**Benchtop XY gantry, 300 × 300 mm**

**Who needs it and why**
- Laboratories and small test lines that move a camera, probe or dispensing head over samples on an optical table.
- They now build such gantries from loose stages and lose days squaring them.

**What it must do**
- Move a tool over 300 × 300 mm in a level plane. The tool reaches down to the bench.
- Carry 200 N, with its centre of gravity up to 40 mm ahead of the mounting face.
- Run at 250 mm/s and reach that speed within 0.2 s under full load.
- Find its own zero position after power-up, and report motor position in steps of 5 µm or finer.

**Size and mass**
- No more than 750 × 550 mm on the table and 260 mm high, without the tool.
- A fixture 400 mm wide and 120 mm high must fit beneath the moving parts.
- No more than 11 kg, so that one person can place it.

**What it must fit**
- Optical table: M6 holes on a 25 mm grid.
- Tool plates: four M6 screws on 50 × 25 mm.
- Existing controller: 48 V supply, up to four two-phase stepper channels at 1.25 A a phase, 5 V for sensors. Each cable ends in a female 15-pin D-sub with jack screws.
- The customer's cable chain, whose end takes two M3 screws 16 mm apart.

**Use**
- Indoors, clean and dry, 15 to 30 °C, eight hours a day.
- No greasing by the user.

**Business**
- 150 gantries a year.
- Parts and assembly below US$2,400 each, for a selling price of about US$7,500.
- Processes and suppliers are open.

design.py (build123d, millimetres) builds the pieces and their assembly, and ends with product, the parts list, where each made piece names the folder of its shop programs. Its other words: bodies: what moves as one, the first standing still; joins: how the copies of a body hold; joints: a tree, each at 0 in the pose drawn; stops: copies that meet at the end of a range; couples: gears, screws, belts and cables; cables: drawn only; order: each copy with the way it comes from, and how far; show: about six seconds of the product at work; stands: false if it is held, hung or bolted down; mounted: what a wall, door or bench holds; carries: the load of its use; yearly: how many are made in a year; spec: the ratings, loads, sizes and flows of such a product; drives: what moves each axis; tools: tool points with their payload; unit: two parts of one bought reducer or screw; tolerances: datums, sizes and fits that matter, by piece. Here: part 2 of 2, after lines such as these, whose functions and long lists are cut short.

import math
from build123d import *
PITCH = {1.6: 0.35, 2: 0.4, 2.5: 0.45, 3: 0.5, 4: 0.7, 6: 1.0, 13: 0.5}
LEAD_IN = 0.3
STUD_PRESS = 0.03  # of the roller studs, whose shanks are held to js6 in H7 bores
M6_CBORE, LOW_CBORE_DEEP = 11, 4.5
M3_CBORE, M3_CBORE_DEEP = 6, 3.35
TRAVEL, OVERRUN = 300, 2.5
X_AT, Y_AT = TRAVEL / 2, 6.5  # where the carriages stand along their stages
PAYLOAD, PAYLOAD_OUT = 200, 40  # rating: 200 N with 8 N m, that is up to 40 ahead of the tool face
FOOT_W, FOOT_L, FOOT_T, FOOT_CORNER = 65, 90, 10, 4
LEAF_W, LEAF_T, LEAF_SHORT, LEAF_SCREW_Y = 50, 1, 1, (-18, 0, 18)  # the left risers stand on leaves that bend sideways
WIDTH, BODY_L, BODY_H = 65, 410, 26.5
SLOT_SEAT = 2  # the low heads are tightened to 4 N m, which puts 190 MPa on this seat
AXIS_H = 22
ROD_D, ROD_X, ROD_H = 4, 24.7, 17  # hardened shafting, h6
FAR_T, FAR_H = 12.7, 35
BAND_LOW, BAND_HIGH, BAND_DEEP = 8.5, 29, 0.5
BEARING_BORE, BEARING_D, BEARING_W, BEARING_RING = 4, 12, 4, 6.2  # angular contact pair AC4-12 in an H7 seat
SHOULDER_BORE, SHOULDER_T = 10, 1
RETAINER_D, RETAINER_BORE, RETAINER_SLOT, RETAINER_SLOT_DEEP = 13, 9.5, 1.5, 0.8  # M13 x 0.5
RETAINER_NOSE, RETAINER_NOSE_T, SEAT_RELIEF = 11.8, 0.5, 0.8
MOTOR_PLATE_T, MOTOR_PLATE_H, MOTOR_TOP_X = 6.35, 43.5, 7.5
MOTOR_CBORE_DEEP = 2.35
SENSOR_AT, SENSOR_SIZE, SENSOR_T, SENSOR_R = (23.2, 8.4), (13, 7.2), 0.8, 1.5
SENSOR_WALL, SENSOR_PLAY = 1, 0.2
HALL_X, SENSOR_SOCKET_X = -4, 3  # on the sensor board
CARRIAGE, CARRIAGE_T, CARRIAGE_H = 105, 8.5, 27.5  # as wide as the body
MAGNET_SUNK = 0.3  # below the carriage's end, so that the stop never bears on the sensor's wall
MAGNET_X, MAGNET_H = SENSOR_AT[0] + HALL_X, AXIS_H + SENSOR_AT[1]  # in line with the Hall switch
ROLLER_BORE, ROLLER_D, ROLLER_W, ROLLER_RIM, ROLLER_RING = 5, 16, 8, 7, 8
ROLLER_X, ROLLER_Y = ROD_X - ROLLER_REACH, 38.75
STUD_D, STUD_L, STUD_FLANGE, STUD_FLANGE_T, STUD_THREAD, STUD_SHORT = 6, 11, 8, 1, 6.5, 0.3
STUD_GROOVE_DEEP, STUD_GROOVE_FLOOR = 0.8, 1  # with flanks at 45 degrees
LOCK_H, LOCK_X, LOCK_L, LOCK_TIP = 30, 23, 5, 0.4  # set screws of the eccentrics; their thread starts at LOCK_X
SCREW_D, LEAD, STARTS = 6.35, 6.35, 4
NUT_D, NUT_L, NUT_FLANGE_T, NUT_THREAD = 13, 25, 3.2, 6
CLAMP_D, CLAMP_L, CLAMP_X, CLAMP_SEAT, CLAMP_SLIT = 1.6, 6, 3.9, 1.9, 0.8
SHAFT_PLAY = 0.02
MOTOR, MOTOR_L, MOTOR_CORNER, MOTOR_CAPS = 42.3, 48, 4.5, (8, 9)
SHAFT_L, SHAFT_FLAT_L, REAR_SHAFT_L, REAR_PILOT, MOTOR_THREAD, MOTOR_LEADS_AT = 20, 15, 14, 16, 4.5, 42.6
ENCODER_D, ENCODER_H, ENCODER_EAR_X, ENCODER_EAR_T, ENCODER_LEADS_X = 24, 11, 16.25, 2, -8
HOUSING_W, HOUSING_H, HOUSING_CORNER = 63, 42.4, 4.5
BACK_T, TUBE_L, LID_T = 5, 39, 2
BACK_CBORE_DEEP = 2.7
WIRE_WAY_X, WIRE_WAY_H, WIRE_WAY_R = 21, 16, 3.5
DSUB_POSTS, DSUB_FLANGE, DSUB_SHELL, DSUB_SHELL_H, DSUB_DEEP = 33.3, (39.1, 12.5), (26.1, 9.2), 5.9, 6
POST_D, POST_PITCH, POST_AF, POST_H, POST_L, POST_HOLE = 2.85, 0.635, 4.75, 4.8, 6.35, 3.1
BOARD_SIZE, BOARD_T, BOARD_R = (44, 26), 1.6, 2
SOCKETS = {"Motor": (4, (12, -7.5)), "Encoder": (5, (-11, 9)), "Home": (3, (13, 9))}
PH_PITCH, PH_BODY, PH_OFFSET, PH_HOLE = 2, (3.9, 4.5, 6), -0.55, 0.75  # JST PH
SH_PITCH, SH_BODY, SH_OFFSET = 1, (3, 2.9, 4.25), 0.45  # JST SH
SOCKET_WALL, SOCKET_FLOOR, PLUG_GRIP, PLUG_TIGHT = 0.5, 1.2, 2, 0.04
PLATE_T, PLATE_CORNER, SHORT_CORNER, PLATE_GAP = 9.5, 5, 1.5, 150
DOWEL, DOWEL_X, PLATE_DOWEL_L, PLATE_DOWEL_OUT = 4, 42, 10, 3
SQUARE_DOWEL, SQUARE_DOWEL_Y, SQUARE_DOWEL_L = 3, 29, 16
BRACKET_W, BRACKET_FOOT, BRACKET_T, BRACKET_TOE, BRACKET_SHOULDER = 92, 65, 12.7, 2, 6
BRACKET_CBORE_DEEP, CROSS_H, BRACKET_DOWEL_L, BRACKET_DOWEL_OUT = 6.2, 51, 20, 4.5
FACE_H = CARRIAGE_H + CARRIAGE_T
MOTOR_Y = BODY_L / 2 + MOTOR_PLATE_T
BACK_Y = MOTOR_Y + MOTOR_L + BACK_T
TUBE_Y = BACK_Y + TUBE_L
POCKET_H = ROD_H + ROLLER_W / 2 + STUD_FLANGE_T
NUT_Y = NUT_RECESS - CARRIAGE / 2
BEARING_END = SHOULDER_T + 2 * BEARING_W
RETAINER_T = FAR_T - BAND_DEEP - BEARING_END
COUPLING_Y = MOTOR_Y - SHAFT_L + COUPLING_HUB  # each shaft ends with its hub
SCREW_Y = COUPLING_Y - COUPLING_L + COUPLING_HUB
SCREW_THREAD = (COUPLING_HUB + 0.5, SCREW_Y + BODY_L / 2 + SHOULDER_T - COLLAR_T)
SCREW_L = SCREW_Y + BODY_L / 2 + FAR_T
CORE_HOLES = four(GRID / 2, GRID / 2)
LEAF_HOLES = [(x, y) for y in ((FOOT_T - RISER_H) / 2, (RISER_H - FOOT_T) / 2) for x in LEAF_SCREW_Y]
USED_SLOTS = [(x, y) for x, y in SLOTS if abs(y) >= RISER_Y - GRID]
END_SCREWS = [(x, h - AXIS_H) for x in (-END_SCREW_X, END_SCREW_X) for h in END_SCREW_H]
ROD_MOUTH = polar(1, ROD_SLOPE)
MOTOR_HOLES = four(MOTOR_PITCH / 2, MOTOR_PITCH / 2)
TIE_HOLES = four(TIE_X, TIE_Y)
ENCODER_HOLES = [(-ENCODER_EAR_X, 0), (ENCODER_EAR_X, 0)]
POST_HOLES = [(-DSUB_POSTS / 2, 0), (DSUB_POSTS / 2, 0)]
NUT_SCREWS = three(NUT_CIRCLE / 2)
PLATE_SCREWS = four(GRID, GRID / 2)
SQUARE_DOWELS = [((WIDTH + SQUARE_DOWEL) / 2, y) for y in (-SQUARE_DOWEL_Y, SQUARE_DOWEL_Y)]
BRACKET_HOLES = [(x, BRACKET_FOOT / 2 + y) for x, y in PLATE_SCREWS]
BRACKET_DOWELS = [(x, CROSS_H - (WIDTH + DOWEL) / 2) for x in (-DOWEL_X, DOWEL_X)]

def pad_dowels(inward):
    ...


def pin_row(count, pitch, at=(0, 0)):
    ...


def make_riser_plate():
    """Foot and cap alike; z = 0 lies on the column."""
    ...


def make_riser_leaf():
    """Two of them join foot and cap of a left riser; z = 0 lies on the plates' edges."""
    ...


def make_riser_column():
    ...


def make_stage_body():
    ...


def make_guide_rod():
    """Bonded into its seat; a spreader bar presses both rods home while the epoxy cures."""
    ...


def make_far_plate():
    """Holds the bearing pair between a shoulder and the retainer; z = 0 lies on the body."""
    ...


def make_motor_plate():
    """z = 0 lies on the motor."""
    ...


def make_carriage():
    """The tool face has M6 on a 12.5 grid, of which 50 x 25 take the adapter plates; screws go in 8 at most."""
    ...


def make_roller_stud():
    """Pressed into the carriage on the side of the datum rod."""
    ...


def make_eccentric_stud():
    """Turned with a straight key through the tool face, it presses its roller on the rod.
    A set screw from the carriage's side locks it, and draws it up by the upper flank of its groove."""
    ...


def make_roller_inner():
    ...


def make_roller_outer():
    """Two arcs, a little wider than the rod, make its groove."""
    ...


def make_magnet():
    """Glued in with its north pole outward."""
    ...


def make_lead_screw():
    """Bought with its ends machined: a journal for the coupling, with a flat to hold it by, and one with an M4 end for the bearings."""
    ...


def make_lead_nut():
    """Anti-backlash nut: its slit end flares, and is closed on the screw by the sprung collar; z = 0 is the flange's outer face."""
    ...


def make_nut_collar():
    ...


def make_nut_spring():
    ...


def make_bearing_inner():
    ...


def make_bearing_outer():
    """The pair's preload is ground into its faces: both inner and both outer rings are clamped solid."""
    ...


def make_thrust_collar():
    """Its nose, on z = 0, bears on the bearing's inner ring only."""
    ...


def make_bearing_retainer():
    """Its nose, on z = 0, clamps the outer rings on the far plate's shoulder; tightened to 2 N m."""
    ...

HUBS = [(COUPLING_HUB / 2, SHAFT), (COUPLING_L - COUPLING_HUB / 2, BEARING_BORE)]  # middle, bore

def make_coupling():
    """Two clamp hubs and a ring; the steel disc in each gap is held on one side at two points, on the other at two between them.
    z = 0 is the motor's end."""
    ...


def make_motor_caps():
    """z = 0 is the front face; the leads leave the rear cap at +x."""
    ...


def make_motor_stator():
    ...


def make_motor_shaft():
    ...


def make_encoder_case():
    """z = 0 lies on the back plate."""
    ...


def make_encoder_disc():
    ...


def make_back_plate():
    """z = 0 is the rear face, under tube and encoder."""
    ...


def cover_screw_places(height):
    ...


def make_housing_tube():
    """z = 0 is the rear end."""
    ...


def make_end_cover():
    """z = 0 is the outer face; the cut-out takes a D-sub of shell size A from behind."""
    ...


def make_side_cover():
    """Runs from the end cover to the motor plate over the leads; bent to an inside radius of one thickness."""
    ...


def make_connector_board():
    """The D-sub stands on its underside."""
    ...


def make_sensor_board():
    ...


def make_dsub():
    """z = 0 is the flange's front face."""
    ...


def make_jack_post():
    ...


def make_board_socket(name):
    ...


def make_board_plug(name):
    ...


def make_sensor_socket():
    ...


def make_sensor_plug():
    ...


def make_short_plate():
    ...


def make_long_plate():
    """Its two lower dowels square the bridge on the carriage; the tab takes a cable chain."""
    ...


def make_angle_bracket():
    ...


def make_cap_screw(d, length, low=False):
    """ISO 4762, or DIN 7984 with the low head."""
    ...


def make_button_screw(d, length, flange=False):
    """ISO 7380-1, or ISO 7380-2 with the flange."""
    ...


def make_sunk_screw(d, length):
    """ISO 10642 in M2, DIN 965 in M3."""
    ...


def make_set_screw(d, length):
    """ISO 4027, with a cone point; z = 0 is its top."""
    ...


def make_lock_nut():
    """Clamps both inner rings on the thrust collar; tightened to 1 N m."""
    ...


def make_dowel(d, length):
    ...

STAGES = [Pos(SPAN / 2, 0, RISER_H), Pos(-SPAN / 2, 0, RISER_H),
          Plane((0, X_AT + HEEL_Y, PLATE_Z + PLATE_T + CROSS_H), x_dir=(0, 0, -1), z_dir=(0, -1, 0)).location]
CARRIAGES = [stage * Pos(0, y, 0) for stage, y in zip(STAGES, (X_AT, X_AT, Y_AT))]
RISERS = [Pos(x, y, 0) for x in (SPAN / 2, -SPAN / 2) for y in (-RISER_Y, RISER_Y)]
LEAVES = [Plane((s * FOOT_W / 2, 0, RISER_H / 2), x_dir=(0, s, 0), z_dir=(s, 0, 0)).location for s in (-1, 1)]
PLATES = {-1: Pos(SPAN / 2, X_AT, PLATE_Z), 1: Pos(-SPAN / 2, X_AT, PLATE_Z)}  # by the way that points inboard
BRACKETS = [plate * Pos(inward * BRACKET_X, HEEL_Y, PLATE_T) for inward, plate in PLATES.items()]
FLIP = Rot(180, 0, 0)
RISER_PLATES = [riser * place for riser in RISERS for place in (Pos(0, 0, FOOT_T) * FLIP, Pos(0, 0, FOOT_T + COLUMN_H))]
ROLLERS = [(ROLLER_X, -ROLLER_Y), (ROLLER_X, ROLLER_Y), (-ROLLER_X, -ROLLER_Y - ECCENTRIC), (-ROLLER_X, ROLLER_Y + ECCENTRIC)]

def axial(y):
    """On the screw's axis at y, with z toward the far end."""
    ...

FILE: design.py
def spots(place, points, z=0, turn=Location()):
    return [place * Pos(x, y, z) * turn for x, y in points]


def copies(piece, frames, places):
    return [frame * place * piece for frame in frames for place in places]


FAR = axial(-BODY_L / 2)
BEARINGS = [FAR * Pos(0, 0, SHOULDER_T + k * BEARING_W) for k in (0, 1)]
NUT = axial(NUT_Y - NUT_FLANGE_T) * Rot(0, 180, 0)
LOCK_TOP = ROLLER_X + (STUD_D - SHAFT_PLAY + LOCK_TIP) / 2 - STUD_GROOVE_DEEP + LOCK_L
BOARD = axial(TUBE_Y - DSUB_DEEP)
SENSOR = axial(MOTOR_Y) * Pos(*SENSOR_AT, MOTOR_PLATE_T - SENSOR_WALL) * FLIP
SENSOR_SOCKET = SENSOR * Pos(SENSOR_SOCKET_X, 0, SENSOR_T)
BOARD_SOCKETS = {name: BOARD * Pos(*at, BOARD_T) for name, (_, at) in SOCKETS.items()}

if __name__ == "__main__":
    low_8, low_12, low_16 = (make_cap_screw(6, length, low=True) for length in (8, 12, 16))
    assembly = Compound(children=[
        *copies(make_riser_plate(), RISER_PLATES, [Pos()]),  # Riser plate
        *copies(make_riser_column(), RISERS[:2], [Pos(0, 0, FOOT_T)]),  # Riser column
        *copies(make_riser_leaf(), RISERS[2:], LEAVES),  # Riser leaf
        *copies(make_button_screw(3, 8), RISERS[2:], [p for leaf in LEAVES for p in spots(leaf, LEAF_HOLES, LEAF_T)]),  # Leaf screw
        *copies(low_16, RISER_PLATES[:4], spots(Pos(), CORE_HOLES, FOOT_T - LOW_CBORE_DEEP)),  # Riser screw
        *copies(make_stage_body(), STAGES, [Pos()]),  # Stage body
        *copies(low_8, STAGES[:2], spots(Pos(), USED_SLOTS, SLOT_SEAT)),  # Base stage screw
        *copies(low_12, STAGES[2:], spots(Pos(), USED_SLOTS, SLOT_SEAT)),  # Cross stage screw
        *copies(make_guide_rod(), STAGES, [Pos(x, 0, ROD_H) * Rot(90, 0, 0) for x in (ROD_X, -ROD_X)]),  # Guide rod
        *copies(make_far_plate(), STAGES, [FAR]),  # Far plate
        *copies(make_cap_screw(3, 16), STAGES, spots(FAR, END_SCREWS, FAR_T - M3_CBORE_DEEP)),  # Far plate screw
        *copies(make_motor_plate(), STAGES, [axial(MOTOR_Y)]),  # Motor plate
        *copies(make_cap_screw(3, 10), STAGES, spots(axial(MOTOR_Y), END_SCREWS, M3_CBORE_DEEP, FLIP)),  # Motor plate screw
        *copies(make_carriage(), CARRIAGES, [Pos()]),  # Carriage
        *copies(make_magnet(), CARRIAGES, [Pos(MAGNET_X, CARRIAGE / 2 - MAGNET_SUNK, MAGNET_H) * Rot(90, 0, 0)]),  # Home magnet
        *copies(make_roller_stud(), CARRIAGES, spots(Pos(), ROLLERS[:2], POCKET_H)),  # Roller stud
        *copies(make_eccentric_stud(), CARRIAGES, [Pos(-ROLLER_X, s * ROLLER_Y, POCKET_H) * Rot(0, 0, 90 * s) for s in (-1, 1)]),  # Eccentric stud
        *copies(make_set_screw(3, LOCK_L), CARRIAGES, [Pos(-LOCK_TOP, s * ROLLER_Y, LOCK_H) * Rot(0, -90, 0) for s in (-1, 1)]),  # Set screw
        *copies(make_roller_inner(), CARRIAGES, spots(Pos(), ROLLERS, ROD_H)),  # Roller inner ring
        *copies(make_roller_outer(), CARRIAGES, spots(Pos(), ROLLERS, ROD_H)),  # Roller outer ring
        *copies(make_button_screw(3, 6, flange=True), CARRIAGES, spots(Pos(), ROLLERS, ROD_H - ROLLER_W / 2, FLIP)),  # Roller screw
        *copies(make_lead_nut(), CARRIAGES, [NUT]),  # Lead nut
        *copies(make_nut_collar(), CARRIAGES, [NUT]),  # Lead nut collar
        *copies(make_nut_spring(), CARRIAGES, [NUT]),  # Lead nut spring
        *copies(make_button_screw(3, 8), CARRIAGES, spots(axial(NUT_Y), NUT_SCREWS, NUT_FLANGE_T)),  # Nut flange screw
        *copies(make_lead_screw(), STAGES, [axial(SCREW_Y)]),  # Lead screw
        *copies(make_bearing_inner(), STAGES, BEARINGS),  # Bearing inner ring
        *copies(make_bearing_outer(), STAGES, BEARINGS),  # Bearing outer ring
        *copies(make_thrust_collar(), STAGES, [BEARINGS[0] * FLIP]),  # Thrust collar
        *copies(make_lock_nut(), STAGES, [FAR * Pos(0, 0, BEARING_END)]),  # Lock nut
        *copies(make_bearing_retainer(), STAGES, [FAR * Pos(0, 0, BEARING_END)]),  # Bearing retainer
        *copies(make_coupling(), STAGES, [axial(COUPLING_Y)]),  # Coupling
        *copies(make_cap_screw(CLAMP_D, CLAMP_L), STAGES, [axial(COUPLING_Y) * Pos(CLAMP_X, CLAMP_SEAT, z) * Rot(-90, 0, 0) for z, _ in HUBS]),  # Coupling screw
        *copies(make_motor_caps(), STAGES, [axial(MOTOR_Y)]),  # Motor caps
        *copies(make_motor_stator(), STAGES, [axial(MOTOR_Y)]),  # Motor stator
        *copies(make_motor_shaft(), STAGES, [axial(MOTOR_Y)]),  # Motor shaft
        *copies(make_button_screw(3, 8), STAGES, spots(axial(MOTOR_Y), MOTOR_HOLES, MOTOR_PLATE_T - MOTOR_CBORE_DEEP)),  # Motor screw
        *copies(make_back_plate(), STAGES, [axial(BACK_Y)]),  # Back plate
        *copies(make_button_screw(3, 6), STAGES, spots(axial(BACK_Y), MOTOR_HOLES, BACK_CBORE_DEEP, FLIP)),  # Back plate screw
        *copies(make_encoder_case(), STAGES, [axial(BACK_Y)]),  # Encoder case
        *copies(make_encoder_disc(), STAGES, [axial(BACK_Y)]),  # Encoder disc
        *copies(make_button_screw(2.5, 6), STAGES, spots(axial(BACK_Y), ENCODER_HOLES, -ENCODER_EAR_T, FLIP)),  # Encoder screw
        *copies(make_housing_tube(), STAGES, [axial(TUBE_Y)]),  # Housing tube
        *copies(make_end_cover(), STAGES, [axial(TUBE_Y + LID_T)]),  # End cover
        *copies(make_sunk_screw(3, 45), STAGES, spots(axial(TUBE_Y + LID_T), TIE_HOLES, 0.05, FLIP)),  # Housing screw
        *copies(make_side_cover(), STAGES, [axial(TUBE_Y)]),  # Side cover
        *copies(make_sunk_screw(2, 5), STAGES, [axial(TUBE_Y) * place for place in cover_screw_places(HOUSING_H / 2 - 0.06)]),  # Side cover screw
        *copies(make_dsub(), STAGES, [axial(TUBE_Y)]),  # D-sub connector
        *copies(make_jack_post(), STAGES, spots(axial(TUBE_Y + LID_T), POST_HOLES, 0, FLIP)),  # Jack post
        *copies(make_connector_board(), STAGES, [BOARD]),  # Connector board
        *copies(make_board_socket("Motor"), STAGES, [BOARD_SOCKETS["Motor"]]),  # Motor socket
        *copies(make_board_plug("Motor"), STAGES, [BOARD_SOCKETS["Motor"]]),  # Motor plug
        *copies(make_board_socket("Encoder"), STAGES, [BOARD_SOCKETS["Encoder"]]),  # Encoder socket
        *copies(make_board_plug("Encoder"), STAGES, [BOARD_SOCKETS["Encoder"]]),  # Encoder plug
        *copies(make_board_socket("Home"), STAGES, [BOARD_SOCKETS["Home"]]),  # Home socket
        *copies(make_board_plug("Home"), STAGES, [BOARD_SOCKETS["Home"]]),  # Home plug
        *copies(make_sensor_board(), STAGES, [SENSOR]),  # Sensor board
        *copies(make_sensor_socket(), STAGES, [SENSOR_SOCKET]),  # Sensor socket
        *copies(make_sensor_plug(), STAGES, [SENSOR_SOCKET]),  # Sensor plug
        PLATES[-1] * make_long_plate(),  # Long plate-1
        PLATES[1] * make_short_plate(),  # Short plate-1
        *copies(low_12, PLATES.values(), spots(Pos(), PLATE_SCREWS, PLATE_T - LOW_CBORE_DEEP)),  # Plate screw
        *copies(make_dowel(SQUARE_DOWEL, SQUARE_DOWEL_L), [PLATES[-1]], spots(Pos(), SQUARE_DOWELS, PLATE_T - LEAD_IN, FLIP)),  # Carriage dowel
        *copies(make_dowel(DOWEL, PLATE_DOWEL_L), [Pos()], [p for i, plate in PLATES.items() for p in spots(plate, pad_dowels(i), PLATE_T + PLATE_DOWEL_OUT, FLIP)]),  # Plate dowel
        *copies(make_angle_bracket(), BRACKETS, [Pos()]),  # Angle bracket
        *copies(make_cap_screw(6, 16), BRACKETS, spots(Pos(), BRACKET_HOLES, BRACKET_T - BRACKET_CBORE_DEEP)),  # Bracket screw
        *copies(make_dowel(DOWEL, BRACKET_DOWEL_L), BRACKETS, spots(Rot(90, 0, 0), BRACKET_DOWELS, BRACKET_DOWEL_OUT - BRACKET_DOWEL_L)),  # Bracket dowel
    ])


# ---------------------------------------------------------------- product
def of(name, k, each=1):
    """The copies of a piece that belong to the k-th stage, riser or bracket."""
    return [f"{name}-{(k - 1) * each + i + 1}" for i in range(each)]


def on_stage(k, counts):
    return [copy for name, each in counts.items() for copy in of(name, k, each)]


def point(frame, *xyz):
    return [round(v, 3) for v in (frame * Pos(*xyz)).position]


def way(frame, *xyz):
    return [round(a - b, 3) for a, b in zip(point(frame, *xyz), point(frame, 0, 0, 0))]


def thread(male, d, pitch, start, end):
    return {"male": male, "d": d, "pitch": pitch, "from": list(start), "to": list(end)}


def made(name, material, finish, **words):
    return {name: {"folder": name.lower().replace(" ", "_"), "material": material, "finish": finish, **words}}


def screw(name, d=None, length=None, sunk=0):
    own = {"material": "alloy steel", "threads": [thread(True, d, PITCH[d], (0, 0, -sunk), (0, 0, -length))]} if d else {}
    return {"bought": name, "finish": "dark grey steel" if d == 6 else "blackened steel", **own}


FIXED = {"Stage body": 1, "Guide rod": 2, "Far plate": 1, "Far plate screw": 4, "Motor plate": 1, "Motor plate screw": 4,
         "Bearing outer ring": 2, "Bearing retainer": 1, "Motor caps": 1, "Motor stator": 1, "Motor screw": 4, "Back plate": 1, "Back plate screw": 4,
         "Encoder case": 1, "Encoder screw": 2, "Housing tube": 1, "End cover": 1, "Housing screw": 4, "Side cover": 1,
         "Side cover screw": 4, "D-sub connector": 1, "Jack post": 2, "Connector board": 1, "Sensor board": 1,
         **{f"{name} {part}": 1 for name in (*SOCKETS, "Sensor") for part in ("socket", "plug")}}
SLIDING = {"Carriage": 1, "Home magnet": 1, "Roller stud": 2, "Eccentric stud": 2, "Set screw": 2, "Roller inner ring": 4, "Roller screw": 4,
           "Lead nut": 1, "Lead nut collar": 1, "Lead nut spring": 1, "Nut flange screw": 3}
TURNING = {"Lead screw": 1, "Bearing inner ring": 2, "Thrust collar": 1, "Lock nut": 1, "Coupling": 1, "Coupling screw": 2,
           "Motor shaft": 1, "Encoder disc": 1}
BRIDGE = {"Long plate": 1, "Short plate": 1, "Plate screw": 8, "Carriage dowel": 2, "Plate dowel": 4, "Angle bracket": 2,
          "Bracket screw": 8, "Bracket dowel": 4, "Cross stage screw": 8}
# By stage: its name, the axis that it drives, the body that it stands on and the body that it moves
AXES = {1: ("X1", "X", "frame", "bridge"), 2: ("X2", "X", "frame", "bridge"), 3: ("Y", "Y", "bridge", "cross carriage")}
END = TRAVEL / 2 + OVERRUN
RANGES = {"X": [-END - X_AT, END - X_AT], "Y": [-END - Y_AT, END - Y_AT]}

STEPPER = "NEMA 17 stepper motor 42 x 48, D shaft 5 x 20 and rear shaft, tapped in both faces, 1.8 degrees, 0.55 N m at 2 A"
LEAD_SCREW = "lead screw 6.35 x 6.35 lead, 4 starts, ends machined, with sprung anti-backlash nut"
ROLLER = "track roller bearing LFR50/5-4, 5 x 16 x 8, gothic groove for a 4 mm rod"
BEARING = "angular contact ball bearing AC4-12, 4 x 12 x 4, of a matched and preloaded pair, 1.1 kN of thrust"
COUPLING = "double disc coupling 13 x 20, clamp hubs 5 and 4, 0.35 N m (0.7 peak); takes 0.15 of offset, 2 degrees and 0.2 along the axis"
ENCODER = "optical encoder kit, 500 counts a turn, hub with set screw for a shaft of 5, 5 V 30 mA"
ALLOY, PROFILE, SHEET = "aluminium 6061-T6", "aluminium 6063-T6", "aluminium 5052-H32"
STAINLESS, STUD_STEEL = "stainless steel 303", "alloy steel 42CrMo4"
CLEAR_ANODISED = "anodised aluminium"


def stage_joins(k):
    pairs = [("Home magnet", "Carriage", "glue"), ("Sensor board", "Motor plate", "glue"),
             ("Encoder disc", "Motor shaft", "press"),  # a push fit, locked by the set screw that comes in its hub
             ("Lock nut", "Lead screw", "glue"),  # threadlocker, as on the retainer and on every screw of M3 and less
             ("Coupling", "Motor shaft", "clamp"), ("Coupling", "Lead screw", "clamp"),
             ("D-sub connector", "Connector board", "solder"), ("Sensor socket", "Sensor board", "solder"),
             *[(f"{name} socket", "Connector board", "solder") for name in SOCKETS],
             *[(f"{name} plug", f"{name} socket", "press") for name in (*SOCKETS, "Sensor")]]  # held by friction bumps
    return [*[[f"{a}-{k}", f"{b}-{k}", how] for a, b, how in pairs],
            *[[rod, f"Stage body-{k}", "glue"] for rod in of("Guide rod", k, 2)],
            *[[pin, f"Carriage-{k}", "press"] for pin in of("Roller stud", k, 2)]]


def stage_steps(k):
    """The steps that build one stage; the first three make its bed."""
    stage = STAGES[k - 1]
    side, rear, up = way(stage, 1, 0, 0), way(stage, 0, 1, 0), way(stage, 0, 0, 1)
    front, down = way(stage, 0, -1, 0), way(stage, 0, 0, -1)

    def put(what, come=None, travel=0):
        names = [f"@{what[1:]} {k}"] if isinstance(what, str) else on_stage(k, what) if isinstance(what, dict) else what
        return {"put": names, **({"from": come, "travel": travel} if come else {})}

    def group(name, *steps):
        return {"group": f"{name} {k}", "steps": list(steps)}

    bearings = list(zip(of("Bearing inner ring", k, 2), of("Bearing outer ring", k, 2)))
    rollers = list(zip(of("Roller inner ring", k, 4), of("Roller outer ring", k, 4)))
    rods, cover_screws = of("Guide rod", k, 2), of("Side cover screw", k, 4)
    return [
        put({"Stage body": 1}),
        *[put([rod], way(stage, -x * ROD_MOUTH[0], 0, ROD_MOUTH[1]), 8) for rod, x in zip(rods, (1, -1))],
        group("carriage", put({"Carriage": 1}), put({"Home magnet": 1}, rear, 8), put({"Roller stud": 2, "Eccentric stud": 2}, down, 30),
              *[put(list(rings), down, 15) for rings in rollers], put({"Roller screw": 4}, down, 15),
              put({"Lead screw": 1, "Lead nut": 1, "Lead nut collar": 1, "Lead nut spring": 1}, front, BODY_L - CARRIAGE),
              put({"Nut flange screw": 3}, front, 15)),  # these stay loose for now
        put("@carriage", rear, BODY_L + 10),
        put({"Set screw": 2}, way(stage, -1, 0, 0), 20),  # once each eccentric is turned until its roller grips the rod
        put({"Thrust collar": 1}, front, 20), put({"Far plate": 1}, front, 20), put({"Far plate screw": 4}, front, 25),
        *[put(list(rings), front, 15) for rings in bearings], put({"Lock nut": 1}, front, 10), put({"Bearing retainer": 1}, front, 10),
        # The carriage is now run up to the far plate, where the screw centres the nut, and the nut's screws are tightened through the plate
        group("motor end", put({"Motor plate": 1}),
              group("sensor", put({"Sensor board": 1}), put({"Sensor socket": 1}, rear, 8), put({"Sensor plug": 1}, rear, 8)),
              put("@sensor", rear, 10), put({"Motor caps": 1, "Motor stator": 1, "Motor shaft": 1}, rear, 25), put({"Motor screw": 4}, front, 15),
              put({"Coupling": 1}, front, 12), put({"Coupling screw": 2}, up, 15)),  # the second is tightened once the lead screw is in
        put("@motor end", rear, 40), put({"Motor plate screw": 4}, rear, 60),
        put({"Back plate": 1}, rear, 20), put({"Back plate screw": 4}, rear, 15),
        put({"Encoder case": 1, "Encoder disc": 1}, rear, 15), put({"Encoder screw": 2}, rear, 15), put({"Housing tube": 1}, rear, 20),
        group("connector", put({"Connector board": 1}), put({"D-sub connector": 1}, rear, 8),
              put({f"{name} socket": 1 for name in SOCKETS}, front, 8), put({"End cover": 1}, rear, 10), put({"Jack post": 2}, rear, 12),
              put({f"{name} plug": 1 for name in SOCKETS}, front, 10)),
        put("@connector", rear, 25), put({"Housing screw": 4}, rear, 50),
        put({"Side cover": 1}, side, 30), put(cover_screws[:2], up, 10), put(cover_screws[2:], down, 10)]


UP, DOWN, FRONT, LEFT, RIGHT = [0, 0, 1], [0, 0, -1], [0, -1, 0], [-1, 0, 0], [1, 0, 0]


def riser_steps(k):
    foot, cap = of("Riser plate", k, 2)
    if k > 2:  # the left risers have leaves, screwed on over a loose length of column that sets the cap's height and is then drawn out
        leaves, screws = of("Riser leaf", k - 2, 2), of("Leaf screw", k - 2, 12)
        return [{"group": f"riser {k}", "steps": [
            {"put": [leaves[0]]}, {"put": [foot], "from": RIGHT, "travel": 15}, {"put": screws[:3], "from": LEFT, "travel": 15},
            {"put": [cap], "from": RIGHT, "travel": 15}, {"put": screws[3:6], "from": LEFT, "travel": 15},
            {"put": [leaves[1]], "from": RIGHT, "travel": 15}, {"put": screws[6:], "from": RIGHT, "travel": 15}]},
            {"put": [f"@riser {k}"], "from": UP, "travel": 20}]
    screws = of("Riser screw", k, 8)
    return [{"group": f"riser {k}", "steps": [
        {"put": [f"Riser column-{k}"]}, {"put": [foot], "from": DOWN, "travel": 15}, {"put": screws[:4], "from": DOWN, "travel": 25},
        {"put": [cap], "from": UP, "travel": 15}, {"put": screws[4:], "from": UP, "travel": 25}]},
        {"put": [f"@riser {k}"], "from": UP, "travel": 20}]


def base_steps(k):
    steps = stage_steps(k)
    return [{"group": f"bed {k}", "steps": steps[:3]}, {"put": [f"@bed {k}"], "from": UP, "travel": 20},
            {"put": of("Base stage screw", k, 8), "from": UP, "travel": 40}, *steps[3:]]


def bridge_steps(k, plate):
    lower = [{"put": of("Carriage dowel", 1, 2), "from": UP, "travel": 20}] if k == 1 else []
    return [{"group": f"plate {k}", "steps": [{"put": [plate]}, {"put": of("Plate dowel", k, 2), "from": UP, "travel": 12}, *lower]},
            {"put": [f"@plate {k}"], "from": UP, "travel": 20}, {"put": of("Plate screw", k, 4), "from": UP, "travel": 20},
            {"group": f"bracket {k}", "steps": [{"put": [f"Angle bracket-{k}"]}, {"put": of("Bracket dowel", k, 2), "from": FRONT, "travel": 25}]},
            {"put": [f"@bracket {k}"], "from": UP, "travel": 20}, {"put": of("Bracket screw", k, 4), "from": UP, "travel": 25}]


def stage_wires(k):
    """The leads inside one stage, each from its source to its pin on the connector board."""
    stage, body = STAGES[k - 1], AXES[k][2]
    rear, lane = (0, 1, 0), WIRE_WAY_X + 4

    def wire(d, colour, name, pin, *route):
        x, z = pin_row(SOCKETS[name][0], PH_PITCH, SOCKETS[name][1])[pin]
        end = ((x, TUBE_Y - DSUB_DEEP - BOARD_T - PH_BODY[2] - PLUG_GRIP, AXIS_H + z), rear)
        return {"d": d, "finish": f"{colour} plastic", "through": [[body, point(stage, *p), way(stage, *v)] for p, v in (*route, end)]}

    leads_y, sensor_y = MOTOR_Y + MOTOR_LEADS_AT, BODY_L / 2 + SENSOR_WALL + SENSOR_T + SH_BODY[2] + PLUG_GRIP
    motor = [wire(1.2, colour, "Motor", i, ((MOTOR / 2, leads_y, z), (1, 0, 0)), ((lane + 0.5, leads_y + 4.5, z), rear), ((lane + 0.5, BACK_Y + 1, z), rear))
             for i, (colour, (z, _)) in enumerate(zip(("red", "blue", "black", "green"), pin_row(4, 1.4, (AXIS_H, 0))))]
    home = [wire(0.8, colour, "Home", i, ((x, sensor_y, AXIS_H + SENSOR_AT[1]), rear), ((x - 2, leads_y, AXIS_H + 6), rear), ((x - 2, BACK_Y + 1, AXIS_H + 6), rear))
            for i, (colour, (x, _)) in enumerate(zip(("red", "yellow", "black"), pin_row(3, SH_PITCH, (SENSOR_AT[0] + SENSOR_SOCKET_X, 0))))]
    encoder = [wire(0.8, colour, "Encoder", i, ((x, BACK_Y + ENCODER_H, AXIS_H + 2), rear))
               for i, (colour, (x, _)) in enumerate(zip(("red", "blue", "yellow", "white", "black"), pin_row(5, 1, (ENCODER_LEADS_X, 0))))]
    return motor + home + encoder


product = {
    "name": "XY gantry of three lead screw stages",
    "yearly": 150,
    "pieces": {
        **{k: v for name in ("Riser plate", "Stage body", "Motor plate", "Carriage", "Back plate", "Housing tube",
                             "Long plate", "Short plate", "Angle bracket") for k, v in made(name, ALLOY, CLEAR_ANODISED).items()},
        **made("Far plate", ALLOY, CLEAR_ANODISED, threads=[thread(False, RETAINER_D, PITCH[RETAINER_D], (0, 0, BEARING_END), (0, 0, FAR_T - BAND_DEEP))]),
        **made("Riser column", PROFILE, CLEAR_ANODISED),
        **made("Riser leaf", "stainless steel 304", "stainless steel"),
        **made("End cover", SHEET, CLEAR_ANODISED), **made("Side cover", SHEET, CLEAR_ANODISED),
        **made("Guide rod", "hardened shaft steel", "ground steel"),
        **made("Roller stud", STUD_STEEL, "blackened steel"), **made("Eccentric stud", STUD_STEEL, "blackened steel"),
        **made("Thrust collar", STAINLESS, "stainless steel"),
        **made("Bearing retainer", STAINLESS, "stainless steel", threads=[thread(True, RETAINER_D, PITCH[RETAINER_D], (0, 0, RETAINER_NOSE_T), (0, 0, RETAINER_T))]),
        **made("Connector board", "FR4", "green plastic"), **made("Sensor board", "FR4", "green plastic"),
        "Motor caps": {"bought": STEPPER, "material": "die-cast aluminium", "finish": "aluminium", "grams": 75,
                       "threads": [thread(False, 3, PITCH[3], (x, y, z), (x, y, z + deep)) for x, y in MOTOR_HOLES for z, deep in ((0, -MOTOR_THREAD), (-MOTOR_L, MOTOR_THREAD))]},
        "Motor stator": {"bought": STEPPER, "material": "laminated steel", "finish": "light grey paint", "grams": 285},
        "Motor shaft": {"bought": STEPPER, "material": STAINLESS, "finish": "ground steel", "grams": 12},
        "Encoder case": {"bought": ENCODER, "material": "PC", "finish": "black plastic", "grams": 5},
        "Encoder disc": {"bought": ENCODER, "material": "aluminium", "finish": "aluminium", "grams": 1},
        "Lead screw": {"bought": LEAD_SCREW, "material": STAINLESS, "finish": "stainless steel", "grams": 76,
                       "threads": [thread(True, SCREW_D, LEAD / STARTS, (0, 0, SCREW_THREAD[0]), (0, 0, SCREW_THREAD[1])),
                                   thread(True, 4, PITCH[4], (0, 0, SCREW_L - FAR_T + BEARING_END - 1.5), (0, 0, SCREW_L))]},
        "Lead nut": {"bought": LEAD_SCREW, "material": "acetal with PTFE", "finish": "grey plastic", "grams": 2.7,
                     "threads": [thread(False, SCREW_D, LEAD / STARTS, (0, 0, 0), (0, 0, NUT_L))]},
        "Lead nut collar": {"bought": LEAD_SCREW, "material": "acetal with PTFE", "finish": "grey plastic", "grams": 1},
        "Lead nut spring": {"bought": LEAD_SCREW, "material": "stainless spring steel 301", "finish": "stainless steel", "grams": 0.9},
        "Roller inner ring": {"bought": ROLLER, "material": "bearing steel", "finish": "ground steel", "grams": 2},
        "Roller outer ring": {"bought": ROLLER, "material": "bearing steel", "finish": "ground steel", "grams": 7},
        "Bearing inner ring": {"bought": BEARING, "material": "bearing steel", "finish": "ground steel", "grams": 0.5},
        "Bearing outer ring": {"bought": BEARING, "material": "bearing steel", "finish": "ground steel", "grams": 1.7},
        "Lock nut": {"bought": "ISO4032 M4", "finish": "stainless steel"},
        "Coupling": {"bought": COUPLING, "material": "aluminium", "finish": "aluminium", "grams": 5,
                     "threads": [thread(False, CLAMP_D, PITCH[CLAMP_D], (CLAMP_X, -CLAMP_SLIT / 2, z), (CLAMP_X, CLAMP_SEAT - CLAMP_L - 1, z)) for z, _ in HUBS]},
        "Home magnet": {"bought": "MAGNET 4x3"},
        "D-sub connector": {"bought": "D-sub connector DA-15, male, upright on a board, 3 A a pin", "material": "tinned steel", "finish": "dark grey steel", "grams": 9,
                            "threads": [thread(False, POST_D, POST_PITCH, (x, y, 0), (x, y, DSUB_DEEP - 0.5)) for x, y in POST_HOLES]},
        "Jack post": {"bought": "D-sub jack screw 4-40 UNC x 6.35", "material": "brass", "finish": "nickel", "grams": 0.8,
                      "threads": [thread(True, POST_D, POST_PITCH, (0, 0, 0), (0, 0, -POST_L))]},
        **{f"{name} {part}": {"bought": f"JST PH {part}, {count} pins, 2 A", "material": "PA66", "finish": "white plastic", "grams": 0.3}
           for name, (count, _) in SOCKETS.items() for part in ("socket", "plug")},
        **{f"Sensor {part}": {"bought": f"JST SH {part}, 3 pins, 1 A", "material": "PA66", "finish": "white plastic", "grams": 0.1} for part in ("socket", "plug")},
        **{name: screw(f"DIN 7984 low head cap screw M6x{length}", 6, length) for name, length in (("Riser screw", 16), ("Plate screw", 12))},
        **{name: screw(f"DIN 7984 low head cap screw M6x{length} with locking patch", 6, length)
           for name, length in (("Base stage screw", 8), ("Cross stage screw", 12))},
        "Roller screw": screw("ISO 7380-2 flanged button head screw M3x6", 3, 6), "Set screw": screw("ISO 4027 cone point set screw M3x5", 3, LOCK_L),
        "Far plate screw": screw("ISO4762 M3x16"), "Motor plate screw": screw("ISO4762 M3x10"), "Coupling screw": screw("ISO4762 M1.6x6"),
        "Leaf screw": screw("ISO7380 M3x8"), "Nut flange screw": screw("ISO7380 M3x8"), "Motor screw": screw("ISO7380 M3x8"), "Back plate screw": screw("ISO7380 M3x6"),
        "Encoder screw": screw("ISO7380 M2.5x6"), "Housing screw": screw("DIN 965 countersunk screw M3x45", 3, 45, 1.3), "Side cover screw": screw("ISO10642 M2x5"),
        "Bracket screw": {"bought": "ISO4762 M6x16", "finish": "stainless steel"},
        "Carriage dowel": {"bought": "ISO2338 3x16"}, "Plate dowel": {"bought": "ISO2338 4x10"}, "Bracket dowel": {"bought": "ISO2338 4x20"},
    },
    "tolerances": {"Roller stud": {"features": [{"at": [(STUD_D + STUD_PRESS) / 2, 0, STUD_L / 2], "size": "js6"}]}},
    "bodies": {
        "frame": of("Riser plate", 1, 8),
        "bridge": on_stage(1, SLIDING) + on_stage(2, SLIDING) + on_stage(1, BRIDGE) + on_stage(3, FIXED),
        "cross carriage": on_stage(3, SLIDING),
        **{f"{name} screw": on_stage(k, TURNING) for k, (name, *_) in AXES.items()},
        **{f"{name} roller {i + 1}": [ring] for k, (name, *_) in AXES.items() for i, ring in enumerate(of("Roller outer ring", k, 4))},
    },
    "joins": [
        *[join for k in AXES for join in stage_joins(k)],
        *[[dowel, "Long plate-1", "press"] for dowel in of("Carriage dowel", 1, 2) + of("Plate dowel", 1, 2)],
        *[[dowel, "Short plate-1", "press"] for dowel in of("Plate dowel", 2, 2)],
        *[[dowel, f"Angle bracket-{k}", "press"] for k in (1, 2) for dowel in of("Bracket dowel", k, 2)],
    ],
    # X runs on both base stages; their carriages are one body with the bridge
    "joints": [
        *[{"name": AXES[k][1], "type": "slide", "on": AXES[k][2], "moves": AXES[k][3], "at": point(CARRIAGES[k - 1], 0, 0, AXIS_H),
           "axis": way(STAGES[k - 1], 0, 1, 0), "range": RANGES[AXES[k][1]]} for k in (1, 3)],
        *[{"name": f"{name} screw", "type": "hinge", "on": on, "moves": f"{name} screw", "at": point(STAGES[k - 1], 0, -BODY_L / 2, AXIS_H),
           "axis": way(STAGES[k - 1], 0, 1, 0)} for k, (name, _, on, _) in AXES.items()],
        *[{"name": f"{name} roller {i + 1}", "type": "hinge", "on": moves, "moves": f"{name} roller {i + 1}", "at": point(CARRIAGES[k - 1], x, y, ROD_H),
           "axis": way(STAGES[k - 1], 0, 0, 1)} for k, (name, _, _, moves) in AXES.items() for i, (x, y) in enumerate(ROLLERS)],
    ],
    # The controller turns back at the ends of the 300; the end plates stand 2.5 beyond them
    "stops": [{"joint": AXES[k][1], "at": at, "between": [f"Carriage-{k}", f"{plate}-{k}"]}
              for k in (1, 3) for at, plate in zip(RANGES[AXES[k][1]], ("Far plate", "Motor plate"))],
    "couples": [
        *[{"follows": f"{name} screw", "drive": axis, "ratio": -360 / LEAD, "between": [f"Lead screw-{k}", f"Lead nut-{k}"], "unit": True}
          for k, (name, axis, *_) in AXES.items()],
        *[{"follows": f"{name} roller {i + 1}", "drive": axis, "between": [ring, of("Guide rod", k, 2)[i // 2]], "friction": True}
          for k, (name, axis, *_) in AXES.items() for i, ring in enumerate(of("Roller outer ring", k, 4))],
    ],
    # Run at 1.25 A, a motor has 0.11 N m at speed, which is 75 N at its nut; the two base motors run in lockstep
    "drives": [{"joint": axis, "by": [f"Motor stator-{k}", f"Motor shaft-{k}"], "rated": 60, "peak": 75, "speed": 280, "brake": False}
               for k, (_, axis, *_) in AXES.items()],
    "tools": [{"on": "Carriage-3", "at": point(CARRIAGES[2], 0, 0, FACE_H), "payload_kg": 20}],
    "carries": [{"on": ["Carriage-3"], "newtons": PAYLOAD}],
    # The controller, with the 24 to 48 V supply, three chopper drivers and the stop button that cuts them, stands apart.
    # Its three cables are left out with it; they end at the D-sub of X1, X2 and Y, and that of Y travels with the bridge. In each stage:
    #   motor rail, 48 V chopped to 1.25 A a phase: pins 8, 15 (A) and 7, 14 (B), motor socket, four leads under the side cover
    #   5 V rail, 50 mA, pins 1 and 6, 13: encoder, home sensor and identity memory (pins 2, 9); the shell is earthed to pin 6
    #   encoder A, B and index: five leads, encoder socket, inputs on pins 10, 11, 12
    #   home sensor: three leads under the side cover, home socket, input on pin 5; it trips 1.2 to 2.2 from the motor plate,
    #   and X2 is slid in its slots until it trips together with X1
    # Each lead has 30 mm of slack in the housing, so that the end cover can be drawn out and unplugged; drawn without it
    "cables": [wire for k in AXES for wire in stage_wires(k)],
    "order": [
        *[step for k in (1, 2, 3, 4) for step in riser_steps(k)], *base_steps(1), *base_steps(2),
        *bridge_steps(1, "Long plate-1"), *bridge_steps(2, "Short plate-1"),
        {"group": "cross stage", "steps": stage_steps(3)}, {"put": ["@cross stage"], "from": FRONT, "travel": 60},
        {"put": of("Cross stage screw", 1, 8), "from": FRONT, "travel": 40},  # the stage is held on its dowels until the first is in
    ],
    "show": [
        {"move": {"X": -50, "Y": 140}, "seconds": 0.9}, {"move": {"Y": -150}, "seconds": 1.7},
        {"move": {"X": -300}, "seconds": 1.5}, {"move": {"X": 0, "Y": 0}, "seconds": 1.8},
    ],
    "stands": False,
    "mounted": of("Riser plate", 1, 8)[::2],
    "spec": {
        "size": [661, 528, 229],
        "grams": 10200,
        "volts": 48,
        "loads": [{"on": "Carriage-3", "newtons": PAYLOAD, "way": DOWN, "at": point(CARRIAGES[2], 0, 0, FACE_H + PAYLOAD_OUT)}],
    },
}
